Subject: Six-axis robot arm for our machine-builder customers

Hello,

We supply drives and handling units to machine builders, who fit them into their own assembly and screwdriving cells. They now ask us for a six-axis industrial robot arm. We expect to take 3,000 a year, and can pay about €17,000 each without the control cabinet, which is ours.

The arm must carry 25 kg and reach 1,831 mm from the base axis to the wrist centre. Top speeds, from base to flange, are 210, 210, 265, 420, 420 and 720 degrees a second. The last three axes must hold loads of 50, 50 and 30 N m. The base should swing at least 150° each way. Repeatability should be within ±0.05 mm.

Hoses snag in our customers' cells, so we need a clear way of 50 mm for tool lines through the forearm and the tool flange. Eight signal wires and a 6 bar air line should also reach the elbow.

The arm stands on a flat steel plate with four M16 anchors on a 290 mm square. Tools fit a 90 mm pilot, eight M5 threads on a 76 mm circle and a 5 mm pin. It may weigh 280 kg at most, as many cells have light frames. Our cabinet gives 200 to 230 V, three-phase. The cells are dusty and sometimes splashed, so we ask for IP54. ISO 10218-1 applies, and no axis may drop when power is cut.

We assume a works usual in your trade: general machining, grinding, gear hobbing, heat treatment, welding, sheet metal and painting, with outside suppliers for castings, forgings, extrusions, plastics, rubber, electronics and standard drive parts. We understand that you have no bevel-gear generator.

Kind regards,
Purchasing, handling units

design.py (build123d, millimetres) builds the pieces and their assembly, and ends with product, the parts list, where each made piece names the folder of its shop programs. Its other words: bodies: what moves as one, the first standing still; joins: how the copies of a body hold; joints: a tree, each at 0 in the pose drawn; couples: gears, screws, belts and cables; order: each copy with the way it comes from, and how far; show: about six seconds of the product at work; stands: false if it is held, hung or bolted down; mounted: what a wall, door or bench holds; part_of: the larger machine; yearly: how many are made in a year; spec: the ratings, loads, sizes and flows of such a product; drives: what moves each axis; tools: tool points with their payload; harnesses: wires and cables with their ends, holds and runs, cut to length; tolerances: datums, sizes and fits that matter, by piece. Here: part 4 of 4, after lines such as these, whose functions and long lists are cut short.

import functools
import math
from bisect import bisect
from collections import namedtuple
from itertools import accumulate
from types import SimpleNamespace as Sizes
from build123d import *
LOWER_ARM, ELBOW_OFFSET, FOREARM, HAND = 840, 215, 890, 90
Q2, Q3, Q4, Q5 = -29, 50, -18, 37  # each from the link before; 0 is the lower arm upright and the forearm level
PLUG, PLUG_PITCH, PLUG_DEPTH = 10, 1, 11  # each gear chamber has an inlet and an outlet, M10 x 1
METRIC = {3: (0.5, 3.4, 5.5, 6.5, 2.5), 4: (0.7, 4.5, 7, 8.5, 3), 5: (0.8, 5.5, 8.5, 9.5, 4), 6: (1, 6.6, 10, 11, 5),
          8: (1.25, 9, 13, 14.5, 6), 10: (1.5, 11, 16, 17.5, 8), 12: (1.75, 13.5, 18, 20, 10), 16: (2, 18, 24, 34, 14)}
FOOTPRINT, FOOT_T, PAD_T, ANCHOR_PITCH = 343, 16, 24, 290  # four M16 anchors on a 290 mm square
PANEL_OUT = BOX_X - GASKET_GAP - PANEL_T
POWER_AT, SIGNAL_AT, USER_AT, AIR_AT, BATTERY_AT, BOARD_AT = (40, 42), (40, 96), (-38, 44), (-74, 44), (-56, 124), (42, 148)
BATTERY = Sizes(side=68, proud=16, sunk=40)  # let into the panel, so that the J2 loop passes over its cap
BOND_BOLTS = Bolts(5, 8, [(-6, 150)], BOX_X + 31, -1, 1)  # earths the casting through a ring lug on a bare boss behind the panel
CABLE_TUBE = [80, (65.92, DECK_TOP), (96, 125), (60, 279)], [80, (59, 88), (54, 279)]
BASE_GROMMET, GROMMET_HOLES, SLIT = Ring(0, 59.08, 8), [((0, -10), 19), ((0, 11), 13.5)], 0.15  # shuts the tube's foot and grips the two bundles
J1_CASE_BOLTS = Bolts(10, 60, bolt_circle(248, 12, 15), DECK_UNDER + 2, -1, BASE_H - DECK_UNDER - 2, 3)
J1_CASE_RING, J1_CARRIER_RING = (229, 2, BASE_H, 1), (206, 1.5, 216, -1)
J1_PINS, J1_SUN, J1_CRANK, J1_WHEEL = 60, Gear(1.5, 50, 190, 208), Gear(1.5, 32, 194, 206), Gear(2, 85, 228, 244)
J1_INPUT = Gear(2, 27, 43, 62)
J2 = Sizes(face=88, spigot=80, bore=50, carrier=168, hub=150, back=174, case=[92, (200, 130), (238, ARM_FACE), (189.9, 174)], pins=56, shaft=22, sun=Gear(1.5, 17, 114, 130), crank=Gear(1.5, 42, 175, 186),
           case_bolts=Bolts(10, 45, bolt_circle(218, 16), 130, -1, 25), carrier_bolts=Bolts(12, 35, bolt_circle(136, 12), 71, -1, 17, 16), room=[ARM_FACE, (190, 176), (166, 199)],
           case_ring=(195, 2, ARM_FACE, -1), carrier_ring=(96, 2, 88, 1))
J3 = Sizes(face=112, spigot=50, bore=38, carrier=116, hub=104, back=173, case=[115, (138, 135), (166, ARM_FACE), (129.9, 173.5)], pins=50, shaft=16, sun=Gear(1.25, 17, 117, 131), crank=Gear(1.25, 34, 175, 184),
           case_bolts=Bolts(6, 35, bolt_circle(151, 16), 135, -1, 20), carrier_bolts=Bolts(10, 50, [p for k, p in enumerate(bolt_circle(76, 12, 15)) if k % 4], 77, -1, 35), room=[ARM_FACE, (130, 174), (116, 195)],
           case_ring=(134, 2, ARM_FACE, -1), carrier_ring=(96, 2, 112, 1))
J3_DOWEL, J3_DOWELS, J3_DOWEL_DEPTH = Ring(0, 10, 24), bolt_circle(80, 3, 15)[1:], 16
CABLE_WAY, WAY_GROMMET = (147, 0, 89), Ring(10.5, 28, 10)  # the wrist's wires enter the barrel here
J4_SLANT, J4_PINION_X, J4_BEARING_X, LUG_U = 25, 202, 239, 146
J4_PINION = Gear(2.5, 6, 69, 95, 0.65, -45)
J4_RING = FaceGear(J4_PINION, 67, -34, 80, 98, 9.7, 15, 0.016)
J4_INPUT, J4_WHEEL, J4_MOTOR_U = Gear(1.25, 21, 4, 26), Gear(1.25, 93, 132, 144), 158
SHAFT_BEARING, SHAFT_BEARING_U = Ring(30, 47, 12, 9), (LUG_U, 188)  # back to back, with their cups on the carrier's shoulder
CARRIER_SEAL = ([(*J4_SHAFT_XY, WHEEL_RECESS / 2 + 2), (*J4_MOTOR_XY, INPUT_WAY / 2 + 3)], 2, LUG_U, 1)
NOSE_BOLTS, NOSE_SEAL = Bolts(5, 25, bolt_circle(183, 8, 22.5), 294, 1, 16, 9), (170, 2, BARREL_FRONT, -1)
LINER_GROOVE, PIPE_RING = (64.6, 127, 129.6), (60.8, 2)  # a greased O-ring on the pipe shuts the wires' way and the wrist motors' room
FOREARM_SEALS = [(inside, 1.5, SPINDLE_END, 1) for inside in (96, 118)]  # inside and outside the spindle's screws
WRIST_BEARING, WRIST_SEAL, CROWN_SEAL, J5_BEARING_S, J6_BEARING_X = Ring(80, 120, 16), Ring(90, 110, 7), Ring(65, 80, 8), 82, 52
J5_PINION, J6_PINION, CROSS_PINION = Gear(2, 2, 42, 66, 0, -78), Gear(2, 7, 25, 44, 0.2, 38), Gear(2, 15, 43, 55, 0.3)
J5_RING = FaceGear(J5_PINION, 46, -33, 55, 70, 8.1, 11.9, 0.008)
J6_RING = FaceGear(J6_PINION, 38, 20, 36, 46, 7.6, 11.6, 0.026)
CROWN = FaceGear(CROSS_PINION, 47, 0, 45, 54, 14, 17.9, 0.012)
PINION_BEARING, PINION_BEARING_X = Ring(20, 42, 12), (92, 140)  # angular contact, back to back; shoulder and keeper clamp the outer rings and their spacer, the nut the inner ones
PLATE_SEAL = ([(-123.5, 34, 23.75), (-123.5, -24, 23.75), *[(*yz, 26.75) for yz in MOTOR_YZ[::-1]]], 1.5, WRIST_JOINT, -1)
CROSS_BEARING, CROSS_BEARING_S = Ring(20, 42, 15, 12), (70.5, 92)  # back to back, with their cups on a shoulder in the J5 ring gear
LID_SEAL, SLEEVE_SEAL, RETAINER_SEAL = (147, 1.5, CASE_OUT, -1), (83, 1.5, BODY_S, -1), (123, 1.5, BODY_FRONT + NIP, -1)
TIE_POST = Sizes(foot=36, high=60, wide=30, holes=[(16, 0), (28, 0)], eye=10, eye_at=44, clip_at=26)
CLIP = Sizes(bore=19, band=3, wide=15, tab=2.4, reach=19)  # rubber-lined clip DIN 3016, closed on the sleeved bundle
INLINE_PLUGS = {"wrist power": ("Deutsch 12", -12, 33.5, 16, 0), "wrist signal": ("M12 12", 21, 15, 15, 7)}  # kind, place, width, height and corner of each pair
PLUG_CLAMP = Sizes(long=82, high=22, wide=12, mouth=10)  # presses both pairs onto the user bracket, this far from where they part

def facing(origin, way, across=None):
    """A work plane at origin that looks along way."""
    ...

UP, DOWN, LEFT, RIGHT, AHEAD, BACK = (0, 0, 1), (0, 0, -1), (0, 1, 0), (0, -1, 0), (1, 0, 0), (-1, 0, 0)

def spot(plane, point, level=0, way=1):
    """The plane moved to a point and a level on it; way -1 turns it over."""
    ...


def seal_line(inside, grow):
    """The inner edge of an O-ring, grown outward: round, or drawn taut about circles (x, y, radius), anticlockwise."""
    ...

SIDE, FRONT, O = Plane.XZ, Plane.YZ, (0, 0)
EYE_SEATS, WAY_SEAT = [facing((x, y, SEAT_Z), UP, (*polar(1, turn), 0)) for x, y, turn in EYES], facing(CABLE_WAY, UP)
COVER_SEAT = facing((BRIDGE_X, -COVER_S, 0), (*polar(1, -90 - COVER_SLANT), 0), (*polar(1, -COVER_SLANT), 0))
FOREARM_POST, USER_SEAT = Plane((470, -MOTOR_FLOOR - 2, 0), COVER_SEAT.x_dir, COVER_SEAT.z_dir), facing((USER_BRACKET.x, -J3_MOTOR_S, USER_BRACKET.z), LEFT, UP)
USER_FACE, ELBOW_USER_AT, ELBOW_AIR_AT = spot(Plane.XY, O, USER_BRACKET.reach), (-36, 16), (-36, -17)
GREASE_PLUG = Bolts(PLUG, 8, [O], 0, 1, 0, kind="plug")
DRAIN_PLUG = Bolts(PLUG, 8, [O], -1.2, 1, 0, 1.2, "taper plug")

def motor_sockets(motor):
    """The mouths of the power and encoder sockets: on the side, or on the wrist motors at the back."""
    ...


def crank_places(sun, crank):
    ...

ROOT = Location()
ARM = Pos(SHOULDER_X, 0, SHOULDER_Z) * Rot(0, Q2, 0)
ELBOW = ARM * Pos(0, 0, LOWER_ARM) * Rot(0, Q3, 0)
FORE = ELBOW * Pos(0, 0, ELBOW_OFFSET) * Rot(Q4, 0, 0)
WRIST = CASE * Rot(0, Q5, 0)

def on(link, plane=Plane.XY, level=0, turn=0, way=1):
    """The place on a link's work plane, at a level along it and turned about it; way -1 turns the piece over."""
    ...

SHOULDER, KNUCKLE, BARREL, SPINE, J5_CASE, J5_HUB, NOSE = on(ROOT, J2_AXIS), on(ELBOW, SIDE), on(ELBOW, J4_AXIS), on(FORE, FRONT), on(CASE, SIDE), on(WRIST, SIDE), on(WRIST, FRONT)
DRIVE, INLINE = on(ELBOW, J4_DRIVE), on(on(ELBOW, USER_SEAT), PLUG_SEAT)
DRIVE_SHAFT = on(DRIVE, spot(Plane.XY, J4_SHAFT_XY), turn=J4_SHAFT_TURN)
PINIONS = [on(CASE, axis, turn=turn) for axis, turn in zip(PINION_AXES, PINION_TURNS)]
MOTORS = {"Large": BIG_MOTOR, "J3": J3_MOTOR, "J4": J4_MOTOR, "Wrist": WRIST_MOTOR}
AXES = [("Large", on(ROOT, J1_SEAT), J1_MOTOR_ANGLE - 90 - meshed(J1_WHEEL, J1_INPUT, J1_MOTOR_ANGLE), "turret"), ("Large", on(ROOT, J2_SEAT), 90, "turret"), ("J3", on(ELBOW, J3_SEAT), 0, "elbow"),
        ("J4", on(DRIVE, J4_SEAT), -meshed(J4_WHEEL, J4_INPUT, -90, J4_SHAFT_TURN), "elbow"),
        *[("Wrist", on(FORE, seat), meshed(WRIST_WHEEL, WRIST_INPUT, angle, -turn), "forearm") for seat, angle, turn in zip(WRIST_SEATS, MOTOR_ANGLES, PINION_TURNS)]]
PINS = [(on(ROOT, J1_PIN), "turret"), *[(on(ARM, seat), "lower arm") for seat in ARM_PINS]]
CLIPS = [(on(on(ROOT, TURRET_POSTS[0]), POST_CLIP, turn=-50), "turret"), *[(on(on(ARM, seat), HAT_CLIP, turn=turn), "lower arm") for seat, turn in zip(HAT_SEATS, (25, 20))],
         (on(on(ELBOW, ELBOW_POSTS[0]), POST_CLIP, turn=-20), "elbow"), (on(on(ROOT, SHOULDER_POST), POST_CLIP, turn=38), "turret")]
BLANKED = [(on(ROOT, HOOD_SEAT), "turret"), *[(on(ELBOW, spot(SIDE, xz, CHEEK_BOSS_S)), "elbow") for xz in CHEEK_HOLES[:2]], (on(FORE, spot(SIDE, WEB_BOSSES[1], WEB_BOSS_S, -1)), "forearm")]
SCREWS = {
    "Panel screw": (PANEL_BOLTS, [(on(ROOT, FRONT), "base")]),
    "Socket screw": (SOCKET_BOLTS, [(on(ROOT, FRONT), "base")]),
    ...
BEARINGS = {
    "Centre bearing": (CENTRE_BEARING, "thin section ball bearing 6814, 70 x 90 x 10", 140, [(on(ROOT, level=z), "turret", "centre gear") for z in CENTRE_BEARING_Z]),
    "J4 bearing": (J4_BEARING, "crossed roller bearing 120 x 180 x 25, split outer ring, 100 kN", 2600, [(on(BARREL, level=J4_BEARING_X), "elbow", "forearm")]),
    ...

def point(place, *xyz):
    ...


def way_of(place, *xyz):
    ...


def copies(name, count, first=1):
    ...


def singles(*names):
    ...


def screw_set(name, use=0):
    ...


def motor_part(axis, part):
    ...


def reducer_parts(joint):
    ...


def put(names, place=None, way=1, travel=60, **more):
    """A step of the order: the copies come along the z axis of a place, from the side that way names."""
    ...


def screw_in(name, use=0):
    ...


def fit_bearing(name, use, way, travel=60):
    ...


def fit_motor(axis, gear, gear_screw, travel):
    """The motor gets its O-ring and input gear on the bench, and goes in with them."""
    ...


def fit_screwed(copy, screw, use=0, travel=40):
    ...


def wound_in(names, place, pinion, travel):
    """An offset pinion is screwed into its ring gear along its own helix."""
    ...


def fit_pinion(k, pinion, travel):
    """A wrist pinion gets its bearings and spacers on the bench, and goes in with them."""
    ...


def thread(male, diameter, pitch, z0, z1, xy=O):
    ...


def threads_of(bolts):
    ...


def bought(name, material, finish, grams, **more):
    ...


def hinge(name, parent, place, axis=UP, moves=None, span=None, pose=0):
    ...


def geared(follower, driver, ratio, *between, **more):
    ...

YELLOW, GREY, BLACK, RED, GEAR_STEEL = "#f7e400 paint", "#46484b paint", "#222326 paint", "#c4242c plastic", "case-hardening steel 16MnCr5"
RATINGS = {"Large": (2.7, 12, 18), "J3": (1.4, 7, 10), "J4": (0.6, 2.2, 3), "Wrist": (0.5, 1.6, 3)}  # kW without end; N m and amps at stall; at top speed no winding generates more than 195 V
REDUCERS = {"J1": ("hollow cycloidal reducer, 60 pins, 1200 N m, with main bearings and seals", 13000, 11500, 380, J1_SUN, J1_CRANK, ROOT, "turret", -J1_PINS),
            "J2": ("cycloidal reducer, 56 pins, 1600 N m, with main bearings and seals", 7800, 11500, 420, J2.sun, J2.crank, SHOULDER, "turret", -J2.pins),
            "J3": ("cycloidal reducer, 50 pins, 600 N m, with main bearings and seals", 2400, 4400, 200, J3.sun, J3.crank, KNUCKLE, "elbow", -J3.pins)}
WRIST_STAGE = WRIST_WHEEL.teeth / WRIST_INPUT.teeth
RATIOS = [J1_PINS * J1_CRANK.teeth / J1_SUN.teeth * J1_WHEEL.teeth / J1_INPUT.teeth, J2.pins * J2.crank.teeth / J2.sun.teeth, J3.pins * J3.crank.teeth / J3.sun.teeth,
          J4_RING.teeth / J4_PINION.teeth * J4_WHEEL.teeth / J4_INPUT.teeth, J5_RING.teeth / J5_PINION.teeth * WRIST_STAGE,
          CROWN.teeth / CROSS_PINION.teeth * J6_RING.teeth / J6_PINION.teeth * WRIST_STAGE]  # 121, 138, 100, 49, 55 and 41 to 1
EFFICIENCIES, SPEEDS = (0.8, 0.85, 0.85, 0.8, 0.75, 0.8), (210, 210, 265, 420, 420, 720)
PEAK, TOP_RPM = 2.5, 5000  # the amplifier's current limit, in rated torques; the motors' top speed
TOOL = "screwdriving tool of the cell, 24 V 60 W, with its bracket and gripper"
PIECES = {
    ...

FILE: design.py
    "Tool holder": bought(TOOL, "aluminium", "#a9abae paint", 900, prop=True),
    "Tool spindle": bought(TOOL, "aluminium", BLACK, 1400, prop=True),
    "Tool nose": bought(TOOL, "aluminium", "#c9cacc paint", 60, prop=True),
    "Tool gripper": bought(TOOL, "aluminium", GREY, 240, prop=True),
}
BODIES = {
    "base": ["Base-1"],
    "turret": [*singles("Turret", "J1 reducer carrier", "J1 carrier O-ring", "Circlip", "J1 seal", "Tube grommet", "Stop pin", "J2 reducer carrier", "J2 carrier O-ring"), *copies("Eye bolt", 3), *copies("Tie post", 2, 2), "Tie post-7"],
    "lower arm": [*singles("Lower arm", "J2 reducer case", "J2 case O-ring", "J3 reducer case", "J3 case O-ring"), *copies("Stop pin", 2, 2), *copies("Stop bumper", 2), *copies("Conduit bracket", 2), *copies("Core cap", 2)],
    "elbow": [*singles("Elbow housing", "J3 reducer carrier", "J3 carrier O-ring", "User bracket", "J4 carrier", "Sealing cap", "J4 clamp ring", "J4 seal ring", "J4 front seal", "J4 partition", "Partition O-ring", "J4 rear seal", "Rear cover", "Bore liner"),
              *singles("J4 carrier O-ring", "Nose O-ring", "Rear gasket", "Pressure ring", "Elbow grommet", "Wire guard", "Pipe O-ring", "Plug clamp"), *copies("J3 dowel", 2), *copies("Carrier dowel", 2), *copies("Tie post", 2, 4), "User socket-2", "User socket nut-2", "Air union-2", "Air union nut-2"],
    "forearm": [*singles("Forearm", "J4 spindle", "J4 ring gear", "Guide pipe", "Forearm cover", "Cover gasket", "Motor plate", "Wrist housing", "Wrist lid", "Bearing keeper", "Wrist seal", "J5 clamp ring"), *copies("Wrist dowel", 2), "Tie post-6",
                *singles("Inner spindle O-ring", "Outer spindle O-ring", "Plate O-ring", "Lid O-ring", "J4 shim"), *copies("Cup spacer", 2)],
    "wrist": [*singles("Wrist body", "J5 ring gear", "J5 seal sleeve", "Crown seal", "J6 retainer", "Sleeve O-ring", "Retainer O-ring", "Ring shim"), "Wrist seal-2"],
    "flange": [*singles("Tool flange", "Crown wheel", "Tool holder", "Tool spindle", "Tool nose", "Tool gripper"), *copies("Flange O-ring", 2), "Ring shim-2"],
    "centre gear": ["Centre gear-1"],
    "J4 pinion": singles("J4 pinion shaft", "J4 lock nut"),
    **{f"J{k + 4} pinion": [f"J{k + 4} pinion shaft-1", *[f"{name}-{k}" for name in ("Preload shim", "Pinion spacer", "Pinion key", "Spur wheel", "Pinion lock nut")]] for k in (1, 2)},
    "cross shaft": [*singles("Cross shaft", "Cross spacer", "J6 shim", "Cross key", "J6 ring gear", "Cross lock nut"), "Preload shim-3"],
}
INPUT_GEARS = [*singles("J1 input gear", "J2 input gear", "J3 input gear", "J4 input gear"), *copies("Wrist input gear", 2)]
JOINTS = [  # the ranges are the controller's; the stop pins of J1 to J3 meet their stops a little beyond them
    hinge("J1", "base", on(ROOT, level=180), moves="turret", span=(-170, 170)),
    hinge("J2", "turret", on(SHOULDER, level=130), DOWN, "lower arm", (-100, 160), Q2),
    hinge("J3", "lower arm", on(KNUCKLE, level=140), DOWN, "elbow", (-220, 90), Q3),
    hinge("J4", "elbow", on(SPINE, level=J4_BEARING_X + 12), UP, "forearm", (-200, 200), Q4),
    hinge("J5", "forearm", on(J5_CASE, level=J5_BEARING_S + 8), DOWN, "wrist", (-140, 140), Q5),
    hinge("J6", "wrist", on(NOSE, level=J6_BEARING_X + 8), UP, "flange", (-270, 270)),
    hinge("centre gear", "turret", on(ROOT, level=J1_WHEEL.start)),
    hinge("J4 pinion", "elbow", on(DRIVE_SHAFT, level=SHAFT_BEARING_U[0])),
    *[hinge(f"J{k + 5} pinion", "forearm", on(place, level=PINION_BEARING_X[0])) for k, place in enumerate(PINIONS)],
    hinge("cross shaft", "wrist", on(J5_HUB, level=CROSS_BEARING_S[1])),
]
COUPLES = []

for joint, (title, case_grams, carrier_grams, crank_grams, sun, crank, place, link, ratio) in REDUCERS.items():
    sizes = {"J2": J2, "J3": J3}.get(joint)
    PIECES[f"{joint} reducer case"] = bought(title, "steel", GREY if sizes else BLACK, case_grams, threads=[] if sizes else threads_of(J1_CASE_BOLTS))
    PIECES[f"{joint} reducer carrier"] = bought(title, "steel", "steel", carrier_grams, threads=threads_of(sizes.carrier_bolts) if sizes else [])
    PIECES[f"{joint} reducer crank"] = bought(title, "steel", "ground steel", crank_grams)
    for k, crank_place in enumerate(crank_places(sun, crank), 1):
        BODIES[f"{joint} crank {k}"] = [f"{joint} reducer crank-{k}"]
        JOINTS.append(hinge(f"{joint} crank {k}", link, on(place * crank_place, level=crank.start - 20)))
        COUPLES.append(geared(f"{joint} crank {k}", joint, ratio, f"{joint} reducer crank-{k}", f"{joint} reducer {'case' if sizes else 'carrier'}-1", unit=True))  # through discs and pins that aren't drawn
COUPLES += [
    geared("centre gear", "J1 crank 1", -J1_CRANK.teeth / J1_SUN.teeth, "Centre gear-1", "J1 reducer crank-1"),
    geared("J1 rotor", "centre gear", J1_WHEEL.teeth / J1_INPUT.teeth, INPUT_GEARS[0], "Centre gear-1"),
    geared("J2 rotor", "J2 crank 1", -J2.crank.teeth / J2.sun.teeth, INPUT_GEARS[1], "J2 reducer crank-1"),
    geared("J3 rotor", "J3 crank 1", -J3.crank.teeth / J3.sun.teeth, INPUT_GEARS[2], "J3 reducer crank-1"),
    geared("J4 pinion", "J4", -J4_RING.teeth / J4_PINION.teeth, "J4 pinion shaft-1", "J4 ring gear-1"),
    geared("J4 rotor", "J4 pinion", J4_WHEEL.teeth / J4_INPUT.teeth, INPUT_GEARS[3], "J4 pinion shaft-1"),
    geared("J5 pinion", "J5", -J5_RING.teeth / J5_PINION.teeth, "J5 pinion shaft-1", "J5 ring gear-1"),
    geared("J5 rotor", "J5 pinion", WRIST_STAGE, INPUT_GEARS[4], "Spur wheel-1"),
    geared("cross shaft", "J6", -CROWN.teeth / CROSS_PINION.teeth, "Cross shaft-1", "Crown wheel-1"),
    geared("J6 pinion", "cross shaft", J6_RING.teeth / J6_PINION.teeth, "J6 pinion shaft-1", "J6 ring gear-1"),
    geared("J6 rotor", "J6 pinion", WRIST_STAGE, INPUT_GEARS[5], "Spur wheel-2"),
]
for name, motor in MOTORS.items():
    title = f"AC servo motor 200 V {RATINGS[name][0]} kW {RATINGS[name][1]} N m at {RATINGS[name][2]} A, {TOP_RPM} rpm at most, {motor.side} mm flange, with shaft seal, spring brake and absolute encoder"
    PIECES[f"{name} motor"] = bought(title, "steel", BLACK, 600 * motor.kg)
    PIECES[f"{name} rotor"] = bought(title, "steel", "steel", 250 * motor.kg, threads=[thread(False, motor.end_screw, METRIC[motor.end_screw][0], motor.reach, motor.reach - 3 * motor.end_screw)])
    PIECES[f"{name} brake"] = bought(title, "steel", "zinc steel", 120 * motor.kg)
    PIECES[f"{name} encoder"] = bought(title, "PBT-GF30", RED, 30 * motor.kg)
    PIECES[f"{name} motor O-ring"] = {"bought": f"ORING {motor.pilot + 2}x1.5"}
for axis, (_, seat, _, link) in enumerate(AXES):
    BODIES[link] += [motor_part(axis, part) for part in ("motor", "brake", "encoder", "motor O-ring")]
    BODIES[f"J{axis + 1} rotor"] = [motor_part(axis, "rotor"), INPUT_GEARS[axis]]
    JOINTS.append(hinge(f"J{axis + 1} rotor", link, on(seat, level=-10)))
O_RINGS = {"Tube": (62.4, 2), "Partition": (202.4, 2), "Flange": (77, 1.5), "Pipe": PIPE_RING, "J1 case": J1_CASE_RING, "J1 carrier": J1_CARRIER_RING, "J2 case": J2.case_ring, "J2 carrier": J2.carrier_ring, "J3 case": J3.case_ring,
           "J3 carrier": J3.carrier_ring, "Nose": NOSE_SEAL, "Inner spindle": FOREARM_SEALS[0], "Outer spindle": FOREARM_SEALS[1], "Lid": LID_SEAL, "Sleeve": SLEEVE_SEAL, "Retainer": RETAINER_SEAL}
for name, (inside, cord, *_) in O_RINGS.items():
    PIECES[f"{name} O-ring"] = {"bought": f"ORING {inside}x{cord}"}
for name, (circles, cord, *_) in {"J4 carrier": CARRIER_SEAL, "Plate": PLATE_SEAL}.items():
    PIECES[f"{name} O-ring"] = bought(f"round NBR sealing ring, {seal_line(circles, 0).length / math.pi:.0f} bore and {cord} cord, laid into its groove", "rubber NBR", "black rubber", cord**2 / 2.5)
for name, (_, title, grams, uses) in BEARINGS.items():
    PIECES[f"{name} outer ring"], PIECES[f"{name} inner ring"] = (bought(title, "bearing steel", "ground steel", grams * share) for share in (0.45, 0.55))  # the balls or rollers count with the inner ring
    for k, (_, outer, inner) in enumerate(uses, 1):
        BODIES[outer].append(f"{name} outer ring-{k}")
        BODIES[inner].append(f"{name} inner ring-{k}")
for name, (bolts, uses) in SCREWS.items():
    PIECES[name] = {"bought": f"{bolts.kind} M{bolts.size}x{bolts.length}", "finish": "blackened steel"}
    for k, (_, link) in enumerate(uses):
        BODIES[link] += screw_set(name, k)
for k, (_, link) in enumerate(CLIPS, 1):
    BODIES[link] += [f"Conduit clip-{k}", f"Clip nut-{k}"]
PIECES["Grease plug"] = bought("collared screw plug M10 x 1 with captive sealing ring", "steel", "zinc steel", 8, threads=[thread(True, PLUG, PLUG_PITCH, 0, -GREASE_PLUG.length)])
PIECES["Drain plug"] = bought("taper screw plug DIN 906 M10 x 1", "steel", "zinc steel", 4, threads=[thread(True, PLUG, PLUG_PITCH, 0, -DRAIN_PLUG.length)])  # its taper isn't drawn

PANEL_FACE = on(ROOT, FRONT)
ORDER = [
    put("Base-1"), screw_in("Drain plug"), screw_in("Earth screw"),
    {"group": "tube", "steps": [put("Cable tube-1"), put("Tube O-ring-1", ROOT, -1, 45)]},
    *fit_screwed("@tube", "Tube screw", travel=60),
    put("Stop dowel-1", ROOT, 1, 25), *fit_screwed("Stop block-1", "Stop screw"), *fit_screwed("Tie post-1", "Post screw", travel=110),
    {"group": "turret", "steps": [
        put(reducer_parts("J1")), fit_bearing("Centre bearing", 0, -1, 70), put("Circlip-1", ROOT, -1), put("Centre gear-1", ROOT), fit_bearing("Centre bearing", 1, 1),
        put("J1 carrier O-ring-1", ROOT), put("J1 case O-ring-1", ROOT, -1), put("Turret-1", ROOT, 1, 80), screw_in("J1 carrier screw"), *fit_screwed("Stop pin-1", "Pin screw", travel=60)]},
    put("@turret", ROOT, 1, 180), screw_in("J1 case screw"), put("J1 seal-1", ROOT, 1, 30), screw_in("Grease plug"), put(copies("Eye bolt", 3), ROOT, 1, 20),
    *fit_screwed("Tie post-2", "Post screw", 1), *fit_screwed("Tie post-3", "Post screw", 2), *fit_screwed("Tie post-7", "Post screw", 6),
    {"group": "lower arm", "steps": [
        put("Lower arm-1"), put(copies("Core cap", 2), SHOULDER, -1, 30), put("J2 case O-ring-1", SHOULDER, -1), *fit_screwed(reducer_parts("J2"), "J2 case screw"), put("J2 carrier O-ring-1", SHOULDER, -1),
        put("J3 case O-ring-1", KNUCKLE, -1), *fit_screwed(reducer_parts("J3"), "J3 case screw"), put("J3 carrier O-ring-1", KNUCKLE, -1),
        *[step for k in (1, 2) for step in (*fit_screwed(f"Stop pin-{k + 1}", "Pin screw", k, 60), put(f"Stop bumper-{k}", PINS[k][0]),
                                            *fit_screwed(f"Conduit bracket-{k}", "Conduit bracket screw", k - 1), screw_in("Grease plug", k), screw_in("Drain plug", k))]]},
    put("@lower arm", SHOULDER), screw_in("J2 carrier screw"),
    *fit_motor(1, INPUT_GEARS[1], "J2 gear screw", 330), *fit_motor(0, INPUT_GEARS[0], "J1 gear screw", 80),
    {"group": "upper arm", "steps": [
        put("Elbow housing-1"), put(copies("J3 dowel", 2), KNUCKLE, 1, 20), *fit_screwed("Tie post-5", "Post screw", 4, 200), fit_bearing("J4 bearing", 0, -1, 150), *fit_screwed("J4 clamp ring-1", "J4 clamp screw", travel=120), put("J4 spindle-1", SPINE, 1, 160),
        {"group": "J4 ring", "steps": [put("J4 ring gear-1"), put("J4 shim-1", SPINE, 1, 20)]},
        *fit_screwed("@J4 ring", "J4 ring screw", travel=120), put("Nose O-ring-1", SPINE), *fit_screwed("J4 seal ring-1", "Seal ring screw"), put("J4 front seal-1", SPINE),
        {"group": "forearm", "steps": [put("Forearm-1"), put(singles("Inner spindle O-ring", "Outer spindle O-ring"), SPINE, -1, 20)]},
        put("@forearm", SPINE), screw_in("Forearm screw"),
        {"group": "partition", "steps": [put("J4 partition-1"), put("Partition O-ring-1", SPINE), put("J4 rear seal-1", SPINE, -1), *fit_screwed("Wire guard-1", "Guard screw")]},
        *fit_screwed("@partition", "Partition screw", travel=70),
        wound_in("J4 pinion shaft-1", DRIVE_SHAFT, J4_PINION, 110), fit_bearing("Shaft bearing", 0, 1, 70), put(copies("Carrier dowel", 2), DRIVE, 1, 20),
        {"group": "carrier", "steps": [put("J4 carrier-1"), put("J4 carrier O-ring-1", DRIVE, -1, 20)]},
        *fit_screwed("@carrier", "J4 carrier screw", travel=70), fit_bearing("Shaft bearing", 1, -1), put("J4 lock nut-1", DRIVE), put("Sealing cap-1", DRIVE),
        *fit_motor(3, INPUT_GEARS[3], "J4 gear screw", 100), screw_in("Drain plug", 3), screw_in("Drain plug", 6), *fit_screwed("Tie post-4", "Post screw", 3), *fit_screwed("Tie post-6", "Post screw", 5, 110)]},
    put("@upper arm", KNUCKLE, -1), *fit_screwed("Pressure ring-1", "J3 carrier screw", travel=130), *fit_motor(2, INPUT_GEARS[2], "J3 gear screw", 250),
    {"group": "user bracket", "steps": [put("User bracket-1"), put(["User socket-2", "Air union-2"], KNUCKLE, -1, 20), put(["User socket nut-2", "Air union nut-2"], KNUCKLE, 1, 20)]},
    *fit_screwed("@user bracket", "User bracket screw", travel=110),
    {"group": "wrist", "steps": [
        put("Wrist housing-1"), fit_bearing("Wrist bearing", 0, 1, 70), *fit_screwed("J5 clamp ring-1", "J5 clamp screw", travel=50),
        {"group": "J5 ring", "steps": [
            put("J5 ring gear-1"), put("Ring shim-1", J5_HUB, -1), fit_bearing("Cross bearing", 0, -1), put("Cross shaft-1", J5_HUB, -1, 75), put("Cross spacer-1", J5_HUB), put("Preload shim-3", J5_HUB), fit_bearing("Cross bearing", 1, -1)]},
        put("@J5 ring", J5_HUB, 1, 110), put("J6 shim-1", J5_HUB), put("J5 seal sleeve-1", J5_HUB, -1), put("Wrist seal-1", J5_HUB, -1),
        {"group": "hand", "steps": [
            put("Wrist body-1"), screw_in("Grease plug", 4), screw_in("Drain plug", 5), put("Sleeve O-ring-1", J5_HUB, 1, 20), put("Retainer O-ring-1", NOSE, 1, 20),
            {"group": "flange", "steps": [
                put("Crown wheel-1"), put("Ring shim-2", NOSE, 1, 20), put("Flange O-ring-1", NOSE, 1, 20), fit_bearing("Wrist bearing", 1, 1),
                {"group": "tool flange", "steps": [put("Tool flange-1"), put("Flange O-ring-2", NOSE, -1, 20)]}, *fit_screwed("@tool flange", "Flange screw")]},
            put("@flange", NOSE, 1, 90), *fit_screwed("J6 retainer-1", "Retainer screw"), put("Wrist seal-2", NOSE), put("Crown seal-1", NOSE, -1)]},
        put("@hand", J5_HUB, -1), screw_in("J5 hub screw"), {"put": ["Cross key-1"], "path": [[8 * v for v in way_of(J5_HUB, *AHEAD)], [50 * v for v in way_of(J5_HUB)]]}, put("J6 ring gear-1", J5_HUB),
        put("Cross lock nut-1", J5_HUB), *fit_pinion(0, J5_PINION, 160), *fit_pinion(1, J6_PINION, 175),
        *fit_screwed("Bearing keeper-1", "Keeper screw", travel=50),
        *[step for k, place in enumerate(PINIONS, 1) for step in ({"put": [f"Pinion key-{k}"], "path": [[4 * v for v in way_of(place, *AHEAD)], [50 * v for v in way_of(place)]]}, put(f"Spur wheel-{k}", place), put(f"Pinion lock nut-{k}", place))],
        put("Lid O-ring-1", J5_CASE, 1, 20), *fit_screwed("Wrist lid-1", "Lid screw"), screw_in("Grease plug", 3), screw_in("Drain plug", 4), put(copies("Wrist dowel", 2), SPINE, -1, 20),
        {"group": "motor plate", "steps": [put("Motor plate-1"), put("Plate O-ring-1", SPINE, 1, 20)]}, *fit_screwed("@motor plate", "Plate screw"),
        *fit_motor(4, INPUT_GEARS[4], "Wrist gear screw", 60), *fit_motor(5, INPUT_GEARS[5], "Wrist gear screw", 60)]},
    *fit_screwed("@wrist", "Wrist screw", travel=180), screw_in("Bridge screw"),
    {"put": ["Elbow grommet-1"], "path": [[14 * v for v in way_of(ELBOW)], [50 * v for v in way_of(ELBOW, *BACK)]]}, put("Guide pipe-1", SPINE, -1, 370),
    {"group": "panel", "steps": [
        put("Connector panel-1"), put(copies("Standoff", 4), PANEL_FACE, -1, 20), *fit_screwed(singles("Power socket", "Panel socket"), "Socket screw"), *fit_screwed("Battery box-1", "Battery screw"),
        put(singles("User socket", "Air union"), PANEL_FACE, -1, 20), put(singles("User socket nut", "Air union nut"), PANEL_FACE, 1, 20),
        *fit_screwed("Backup board-1", "Board screw")]},
    put("Panel gasket-1", PANEL_FACE, -1, 20), screw_in("Bonding screw"), *fit_screwed("@panel", "Panel screw", travel=80), put("Tube grommet-1", ROOT, 1, 15), put("Base grommet-1", ROOT, -1, 15),
    *[step for k, (place, _) in enumerate(CLIPS, 1) for step in (put(f"Conduit clip-{k}", place, 1, 15), put(f"Clip screw-{k}", place, 1, 50))],
    *[put(f"Clip nut-{k}", place, -1, 12) for k, (place, _) in enumerate(CLIPS, 1)], *fit_screwed("Plug clamp-1", "Plug clamp screw", travel=20),
    put("Rear gasket-1", BARREL, -1, 20), *fit_screwed("Rear cover-1", "Rear cover screw"),
    {"group": "liner", "steps": [put("Bore liner-1"), put("Pipe O-ring-1", BARREL, -1, 20)]}, *fit_screwed("@liner", "Liner screw", travel=90),
    put("Cover gasket-1", on(FORE, COVER_SEAT), 1, 30), *fit_screwed("Forearm cover-1", "Cover screw"), *[screw_in("Blanking screw", k) for k in range(len(BLANKED))],
    *fit_screwed(singles("Tool holder", "Tool spindle", "Tool nose", "Tool gripper"), "Tool screw"),
]

# Supply rails, all but the encoder backup from the controller's cabinet through the base panel; its two-channel stop circuit cuts the first two:
#   servo power, 3 x 200 V from the six-axis amplifier: power socket to each motor, 18 A (J1, J2) on 40 A contacts, 10 A (J3) and 3 A (J4 to J6) on 16 A contacts
#   brake release, 90 V DC from the amplifier's brake outputs: signal socket to each motor, 0.4 A
#   encoder supply, 5 V, and serial data: signal socket to each encoder by screened cable, 0.2 A; each screen has its own pins, and is earthed in the cabinet
#   encoder backup, 6 V from the battery box through the backup board to each encoder, under 1 mA
#   user signals, 24 V 1 A, and air at 6 bar: base panel to the bracket at the elbow
#   protective earth: power socket to each motor and to the base casting; the socket's housing earths the panel
MOTOR_WIRES = {"Large": ("4 mm2 flex PTFE", "M23 6", "M12 8"), "J3": ("2.5 mm2 flex", "M17 6", "M12 8"), "J4": ("0.5 mm2 flex", "M12 power 6", "M12 8"),
               "Wrist": ("0.5 mm2 flex", "Mini-Fit 2x3", "Micro-Fit 2x4")}  # the phases' wire, the power plug and the encoder's plug
ANGLED_PLUGS = {"e2": {"exit": DOWN, "row": LEFT}, "m4": {"exit": LEFT, "row": UP}}


def plug(copy, by, place, **more):
    return {"on": copy, "by": by, "at": point(place), "out": way_of(place), "row": way_of(place, *AHEAD), **more}


def panel_end(copy, by, at, behind, **more):
    return plug("Connector panel-1", by, on(ROOT, spot(FRONT, at), PANEL_OUT + behind), drawn=copy, **more)


def post_tie(number, radius, along):
    place = SCREWS["Post screw"][1][number - 1][0]
    return {"tie": f"Tie post-{number}", "at": point(place, -radius, 0, TIE_POST.high - 12), "along": way_of(place, *along)}


def clip_hold(number):
    place = CLIPS[number - 1][0]
    return {"by": f"Conduit clip-{number}", "at": point(place, CLIP.reach, 0, CLIP.bore / 2 + CLIP.band), "along": way_of(place, *LEFT), "after": f"Conduit clip-{number}"}


def grommet_hold(hole):
    return {"by": "Base grommet-1", "at": [*GROMMET_HOLES[hole][0], CABLE_TUBE[1][0] + BASE_GROMMET.width / 2], "along": list(UP), "after": "Base grommet-1"}


def way(link, *points):
    return [point(link, *p) for p in points]


def covered(cover, *via):
    return {"via": list(via), "cover": cover}


ENDS = {
    "power": panel_end("Power socket-1", "heavy-duty 29", POWER_AT, 10, amps=40),
    "signal": panel_end("Panel socket-1", "heavy-duty 72", SIGNAL_AT, 10, amps=10),
    "user in": panel_end("User socket-1", "M17 8", USER_AT, 14),
    "air in": plug("Air union-1", "fitting", on(ROOT, spot(FRONT, AIR_AT), PANEL_OUT + 14)),
    "earth": {"on": "Bonding screw-1", "by": "ring M5", "at": [BOND_BOLTS.seat + BOND_BOLTS.grip, *BOND_BOLTS.points[0]], "out": list(DOWN), "row": list(BACK), "after": "Bonding screw-1"},
    "backup": {"board": "Backup board-1", "ref": "J2"},
    "user out": plug("User bracket-1", "M17 8", on(on(ELBOW, USER_SEAT), spot(USER_FACE, ELBOW_USER_AT), -14, way=-1), drawn="User socket-2", fitted_in_place=True),
    "air out": plug("Air union-2", "fitting", on(on(ELBOW, USER_SEAT), spot(USER_FACE, ELBOW_AIR_AT), -14, way=-1)),
}
WIRES = [["PE", "power.29", "earth.1", "4 mm2 flex green-yellow", 0]]
CABLES = [*[{"kind": "4x0.14 robot cable", "d": 3.9, "from": "user in", "to": "user out", "cores": [[f"EE{k}", str(k), str(k), colour, 0.5] for k, colour in enumerate(("white", "brown", "green", "yellow"), first)]} for first in (1, 5)],
          {"kind": "black PU hose 6x4", "d": 6, "from": "air in", "to": "air out"}]
WRIST_ENDS, WRIST_WIRES, WRIST_CABLES = {}, [], []
for end, (by, at, _, high, _) in INLINE_PLUGS.items():  # the wrist's harness parts from the arm's on the user bracket, under the plug clamp
    for ends, out, other in ((ENDS, RIGHT, "Wrist"), (WRIST_ENDS, LEFT, "Arm")):
        ends[end] = plug("User bracket-1", by, on(INLINE, facing((at, PLUG_CLAMP.mouth, high / 2), out)), mates=f"{other}.{end}")


def motor_wires(n, wire, amps, start, end):
    """Phases and earth of one motor; start and end are plugs, each with its first pin."""
    leads = [("U", "red", amps), ("V", "white", amps), ("W", "black", amps), ("PE", "green-yellow", 0)]
    return [[f"J{n} {net}", f"{start[0]}.{start[1] + k}", f"{end[0]}.{end[1] + k}", f"{wire} {colour}", load] for k, (net, colour, load) in enumerate(leads)]


def brake_wires(n, start, end):
    return [[f"J{n} {net}", f"{start[0]}.{start[1] + k}", f"{end[0]}.{end[1] + k}", f"0.34 mm2 flex {colour}", 0.4] for k, (net, colour) in enumerate((("BK+", "yellow"), ("BK-", "blue")))]


def backup_wires(start, end):
    return [[net, f"{start[0]}.{start[1] + k}", f"{end[0]}.{end[1] + k}", f"AWG26 flex {colour}", 0.001] for k, (net, colour) in enumerate((("VBACK", "orange"), ("GND", "grey")))]


def encoder_cable(n, start, end):
    cores = [("5V", "red", 0.2), ("0V", "black", 0.2), ("RD+", "white", 0.02), ("RD-", "blue", 0.02), ("SCREEN", "screen", 0)]
    return {"kind": "2x2x0.14 twisted screened robot cable", "d": 3.6, "from": start[0], "to": end[0], "cores": [[f"J{n} {net}", str(start[1] + k), str(end[1] + k), colour, load] for k, (net, colour, load) in enumerate(cores)]}


for axis, (name, seat, _, _) in enumerate(AXES):
    n, (wire, power_plug, signal_plug), amps, wrist = axis + 1, MOTOR_WIRES[name], RATINGS[name][2], name == "Wrist"
    for end, part, by, socket in zip("me", ("encoder" if wrist else "motor", "encoder"), (power_plug, signal_plug), motor_sockets(MOTORS[name])):
        angled = {key: way_of(seat, *along) for key, along in ANGLED_PLUGS.get(f"{end}{n}", {}).items()}
        (WRIST_ENDS if wrist else ENDS)[f"{end}{n}"] = plug(motor_part(axis, part), by, on(seat, socket), keyed=f"coded and marked J{n}", **angled)
    power, brake, signal, backup = (f"m{n}", 1), (f"m{n}", 5), (f"e{n}", 1), (f"e{n}", 6)
    if wrist:
        inline = ("wrist power", 6 * (n - 5) + 1), ("wrist power", 6 * (n - 5) + 5), ("wrist signal", 5 * (n - 5) + 1), ("wrist signal", 11)
        WRIST_WIRES += motor_wires(n, wire, amps, inline[0], power) + brake_wires(n, inline[1], brake) + backup_wires(inline[3] if n == 5 else ("e5", 6), backup)
        WRIST_CABLES.append(encoder_cable(n, inline[2], signal))
        power, brake, signal, backup = inline
    WIRES += motor_wires(n, wire, amps, ("power", 4 * axis + 1), power) + brake_wires(n, ("signal", 2 * axis + 61), brake) + backup_wires(("backup", 2 * n - 1), backup) * (n < 6)
    CABLES.append(encoder_cable(n, ("signal", 5 * axis + 1), signal))

HARNESSES = [
    {"name": "Arm", "after": "Panel gasket-1", "ends": ENDS, "wires": WIRES, "cables": CABLES,
     "holds": {"base": post_tie(1, 11.5, LEFT), "foot right": grommet_hold(0), "foot left": grommet_hold(1), "left": post_tie(3, 8.5, (0, 0.3, -0.95)), "cup": post_tie(5, 11, UP),
               "right": clip_hold(1), "shoulder": clip_hold(5), "low": clip_hold(2), "high": clip_hold(3), "cheek": clip_hold(4)},
     "runs": [
         covered("ties", "power", 200, "base"), ["power", 170, "earth"], covered("ties", "signal", 205, "base"), ["user in", 200, [-170, -50, 60], "base"], ["air in", 215, "base"],
         covered("ties", "backup", 225, [-215, 30, 125], [-180, 5, 85], "base"), covered("braid", "base", 135, [-32, -6, 38], "foot right"), covered("braid", "base", 135, [-32, 11, 38], "foot left"),
         # Across J1 the wires lie loose in open braid; nothing grips them between the tube's foot and the posts on the turret, so that each twists by itself over the whole arch
         covered("braid", "foot right", 610, [-3, -10, 280], [-10, -16, 400], [-70, -40, 462], [-132, -70, 400], "right"),
         covered("braid", "foot left", 570, [-3, 11, 280], [-10, 14, 400], [-10, 58, 462], [0, 100, 410], "left"),
         covered("sleeve", "left", 170, [0, 150, 303], [-32, 150, 305], "m1"), covered("sleeve", "left", 330, [5, 170, 300], [10, 210, 380], [10, 205, 460], "e1"),
         covered("sleeve", "left", 320, [15, 140, 302], [50, 140, 300], [58, 80, 297], [40, 10, 300], [55, -20, 320], "m2"), covered("sleeve", "left", 265, [12, 170, 302], [45, 235, 320], "e2"),
         covered("sleeve", "right", 300, [-128, -138, 284], [-82, -150, 247], [-27, -156, 223], [31, -165, 213], "shoulder"),
         covered("sleeve", "shoulder", 630, [81, -275, 289], [-4, -341, 321], [-111, -349, 360], [-200, -318, 425], "low"),
         covered("sleeve", "low", 405, "high"),
         covered("sleeve", "high", 555, *way(ARM, (-116, -276, 847), (-17, -299, 831)), "cheek"),
         covered("sleeve", "cheek", 180, *way(ELBOW, (248, -125, 32), (255, -90, 47)), "cup"),
         covered("sleeve", "cup", 195, *way(ELBOW, (200, 80, 15)), "m3"), covered("sleeve", "cup", 235, *way(ELBOW, (195, 105, 15)), "e3"),
         covered("sleeve", "cup", 275, *way(ELBOW, (200, 70, 35), (150, 140, 10)), "m4"), covered("sleeve", "cup", 370, *way(ELBOW, (190, 100, 40), (90, 160, 50), (70, 212, 62)), "e4"),
         ["cup", 250, *way(ELBOW, (205, 55, -10), (160, 60, -60)), "user out"], ["cup", 290, *way(ELBOW, (205, 60, -20), (140, 62, -80)), "air out"],
         covered("sleeve", "cup", 145, *way(ELBOW, (225, 25, 25), (195, 0, 0)), "wrist power"), covered("sleeve", "cup", 150, *way(ELBOW, (240, 35, 20), (215, 28, -14)), "wrist signal")]},
    {"name": "Wrist", "after": "Bridge screw-1", "ends": WRIST_ENDS, "wires": WRIST_WIRES, "cables": WRIST_CABLES,
     "holds": {"grommet": {"by": "Elbow grommet-1", "at": point(on(ELBOW, WAY_SEAT, WAY_GROMMET.width / 2)), "along": way_of(ELBOW), "after": "Elbow grommet-1"}, "fore": post_tie(6, 7.5, UP)},
     "runs": [
         covered("sleeve", "wrist power", 160, *way(ELBOW, (85, -12, 5), (135, -3, 45)), "grommet"), covered("sleeve", "wrist signal", 190, *way(ELBOW, (66, 15, 8), (135, 4, 45)), "grommet"),
         covered("sleeve", "grommet", 510, *way(ELBOW, (136, 0, 145), (165, 0, 178)), *way(FORE, (250, -12, -36), (330, -30, -26), (400, -75, -25), (450, -58, 0)), "fore"),
         ["fore", 95, "m5"], ["fore", 115, "e5"], ["fore", 100, "m6"], ["fore", 110, "e6"]]},
    {"name": "Battery", "after": "Backup board-1",
     "ends": {"cells": plug("Battery box-1", "lead", on(ROOT, facing((PANEL_OUT + 18, BATTERY_AT[0], BATTERY_AT[1]), LEFT), BATTERY.side / 2 - 0.5)), "board": {"board": "Backup board-1", "ref": "J1"}},
     "runs": [["cells", 70, "board"]],
     "wires": [["VBAT", "cells.1", "board.1", "AWG24 red", 0.01], ["GND", "cells.2", "board.2", "AWG24 black", 0.01]]},
]

product = {
    "name": "Six-axis hollow-wrist industrial robot arm, 25 kg, 1831 mm",
    "yearly": 3000,
    "part_of": "robot cell",
    "stands": False,
    "mounted": ["Base-1"],  # by the cell's four M16 anchors, on a flat plate that shuts its underside
    "pieces": PIECES,
    "bodies": BODIES,
    "joins": [
        *[[name, "Connector panel-1", "press"] for name in copies("Standoff", 4)],
        *[[name, "Elbow housing-1", "press"] for name in copies("Carrier dowel", 2)],  # dowels are a drive fit, m6 in H7, and blind holes shut them in
        *[[name, "Wrist housing-1", "press"] for name in copies("Wrist dowel", 2)],
        *[[name, "Elbow housing-1", "press"] for name in (*copies("J3 dowel", 2), "Elbow grommet-1")], ["Stop dowel-1", "Base-1", "press"], ["Tube grommet-1", "Turret-1", "press"], ["Base grommet-1", "Cable tube-1", "press"],
        *[[f"Stop bumper-{k}", f"Stop pin-{k + 1}", "glue"] for k in (1, 2)],
        *[[name, "Lower arm-1", "press"] for name in copies("Core cap", 2)],  # the rubber rims of caps and lip seals are drawn at the bore's size, without their 0.3 of oversize
        ["Guide pipe-1", "Forearm-1", "press"], ["Sealing cap-1", "J4 carrier-1", "press"], ["J1 seal-1", "Turret-1", "press"], ["J4 front seal-1", "J4 seal ring-1", "press"], ["J4 rear seal-1", "J4 partition-1", "press"],
        ["Wrist seal-1", "Wrist housing-1", "press"], ["Wrist seal-2", "J6 retainer-1", "press"], ["Crown seal-1", "Wrist body-1", "press"],
    ],
    "tolerances": {"Elbow housing": {"general": "ISO 2768-mK", "datums": [point(SIDE.location, 0, J3.carrier / 2, J3.face), point(SIDE.location, 0, J3.spigot / 2, J3.face - 4)],
                                     "features": [{"at": point(SIDE.location, *p, J3.face - J3_DOWEL_DEPTH / 2), "size": "H7", "position": 0.04} for p in J3_DOWELS]}},  # reamed in the set-up that bores the spigot's seat
    "joints": JOINTS,
    "couples": COUPLES,
    "drives": [{"joint": f"J{k + 1}", "by": [motor_part(k, "motor"), motor_part(k, "rotor")], "rated": round(torque := RATINGS[AXES[k][0]][1] * RATIOS[k] * EFFICIENCIES[k]), "peak": round(PEAK * torque), "speed": SPEEDS[k], "brake": True,
                **({"with": "J5"} if k == 5 else {})} for k in range(6)],
    "tools": [{"on": "Tool flange-1", "at": point(WRIST, HAND, 0, 0), "payload_kg": 25}],
    "harnesses": HARNESSES,
    "order": ORDER,
    "show": [
        {"move": {"J2": -8, "J3": -14, "J5": 22}, "seconds": 0.8},
        {"move": {"J1": -70, "J2": 48, "J3": -42, "J4": -Q4, "J5": -8, "J6": 90}, "seconds": 1.5},
        {"move": {"J1": -20, "J2": 25, "J3": -65, "J4": 110, "J5": 35, "J6": -190}, "seconds": 1.4},
        {"move": {"J1": 35, "J2": 20, "J3": -25, "J4": 0, "J5": 5, "J6": 0}, "seconds": 1.3},
        {"move": {"J1": 0, "J2": 0, "J3": 0, "J4": 0, "J5": 0, "J6": 0}, "seconds": 1.2},
    ],
    "spec": {"grams": 250000 + 2600, "volts": 200, "watts": 1000, "ip": 54, "mates": [["Tool flange-1", "PCD 76"], ["Base-1", f"holes {ANCHOR_PITCH}"]],  # grams: the arm, and the cell's tool
             "loads": [{"on": "Tool flange-1", "newtons": 245, "way": [0, 0, -1], "at": point(WRIST, HAND, 0, 0)}]},
}
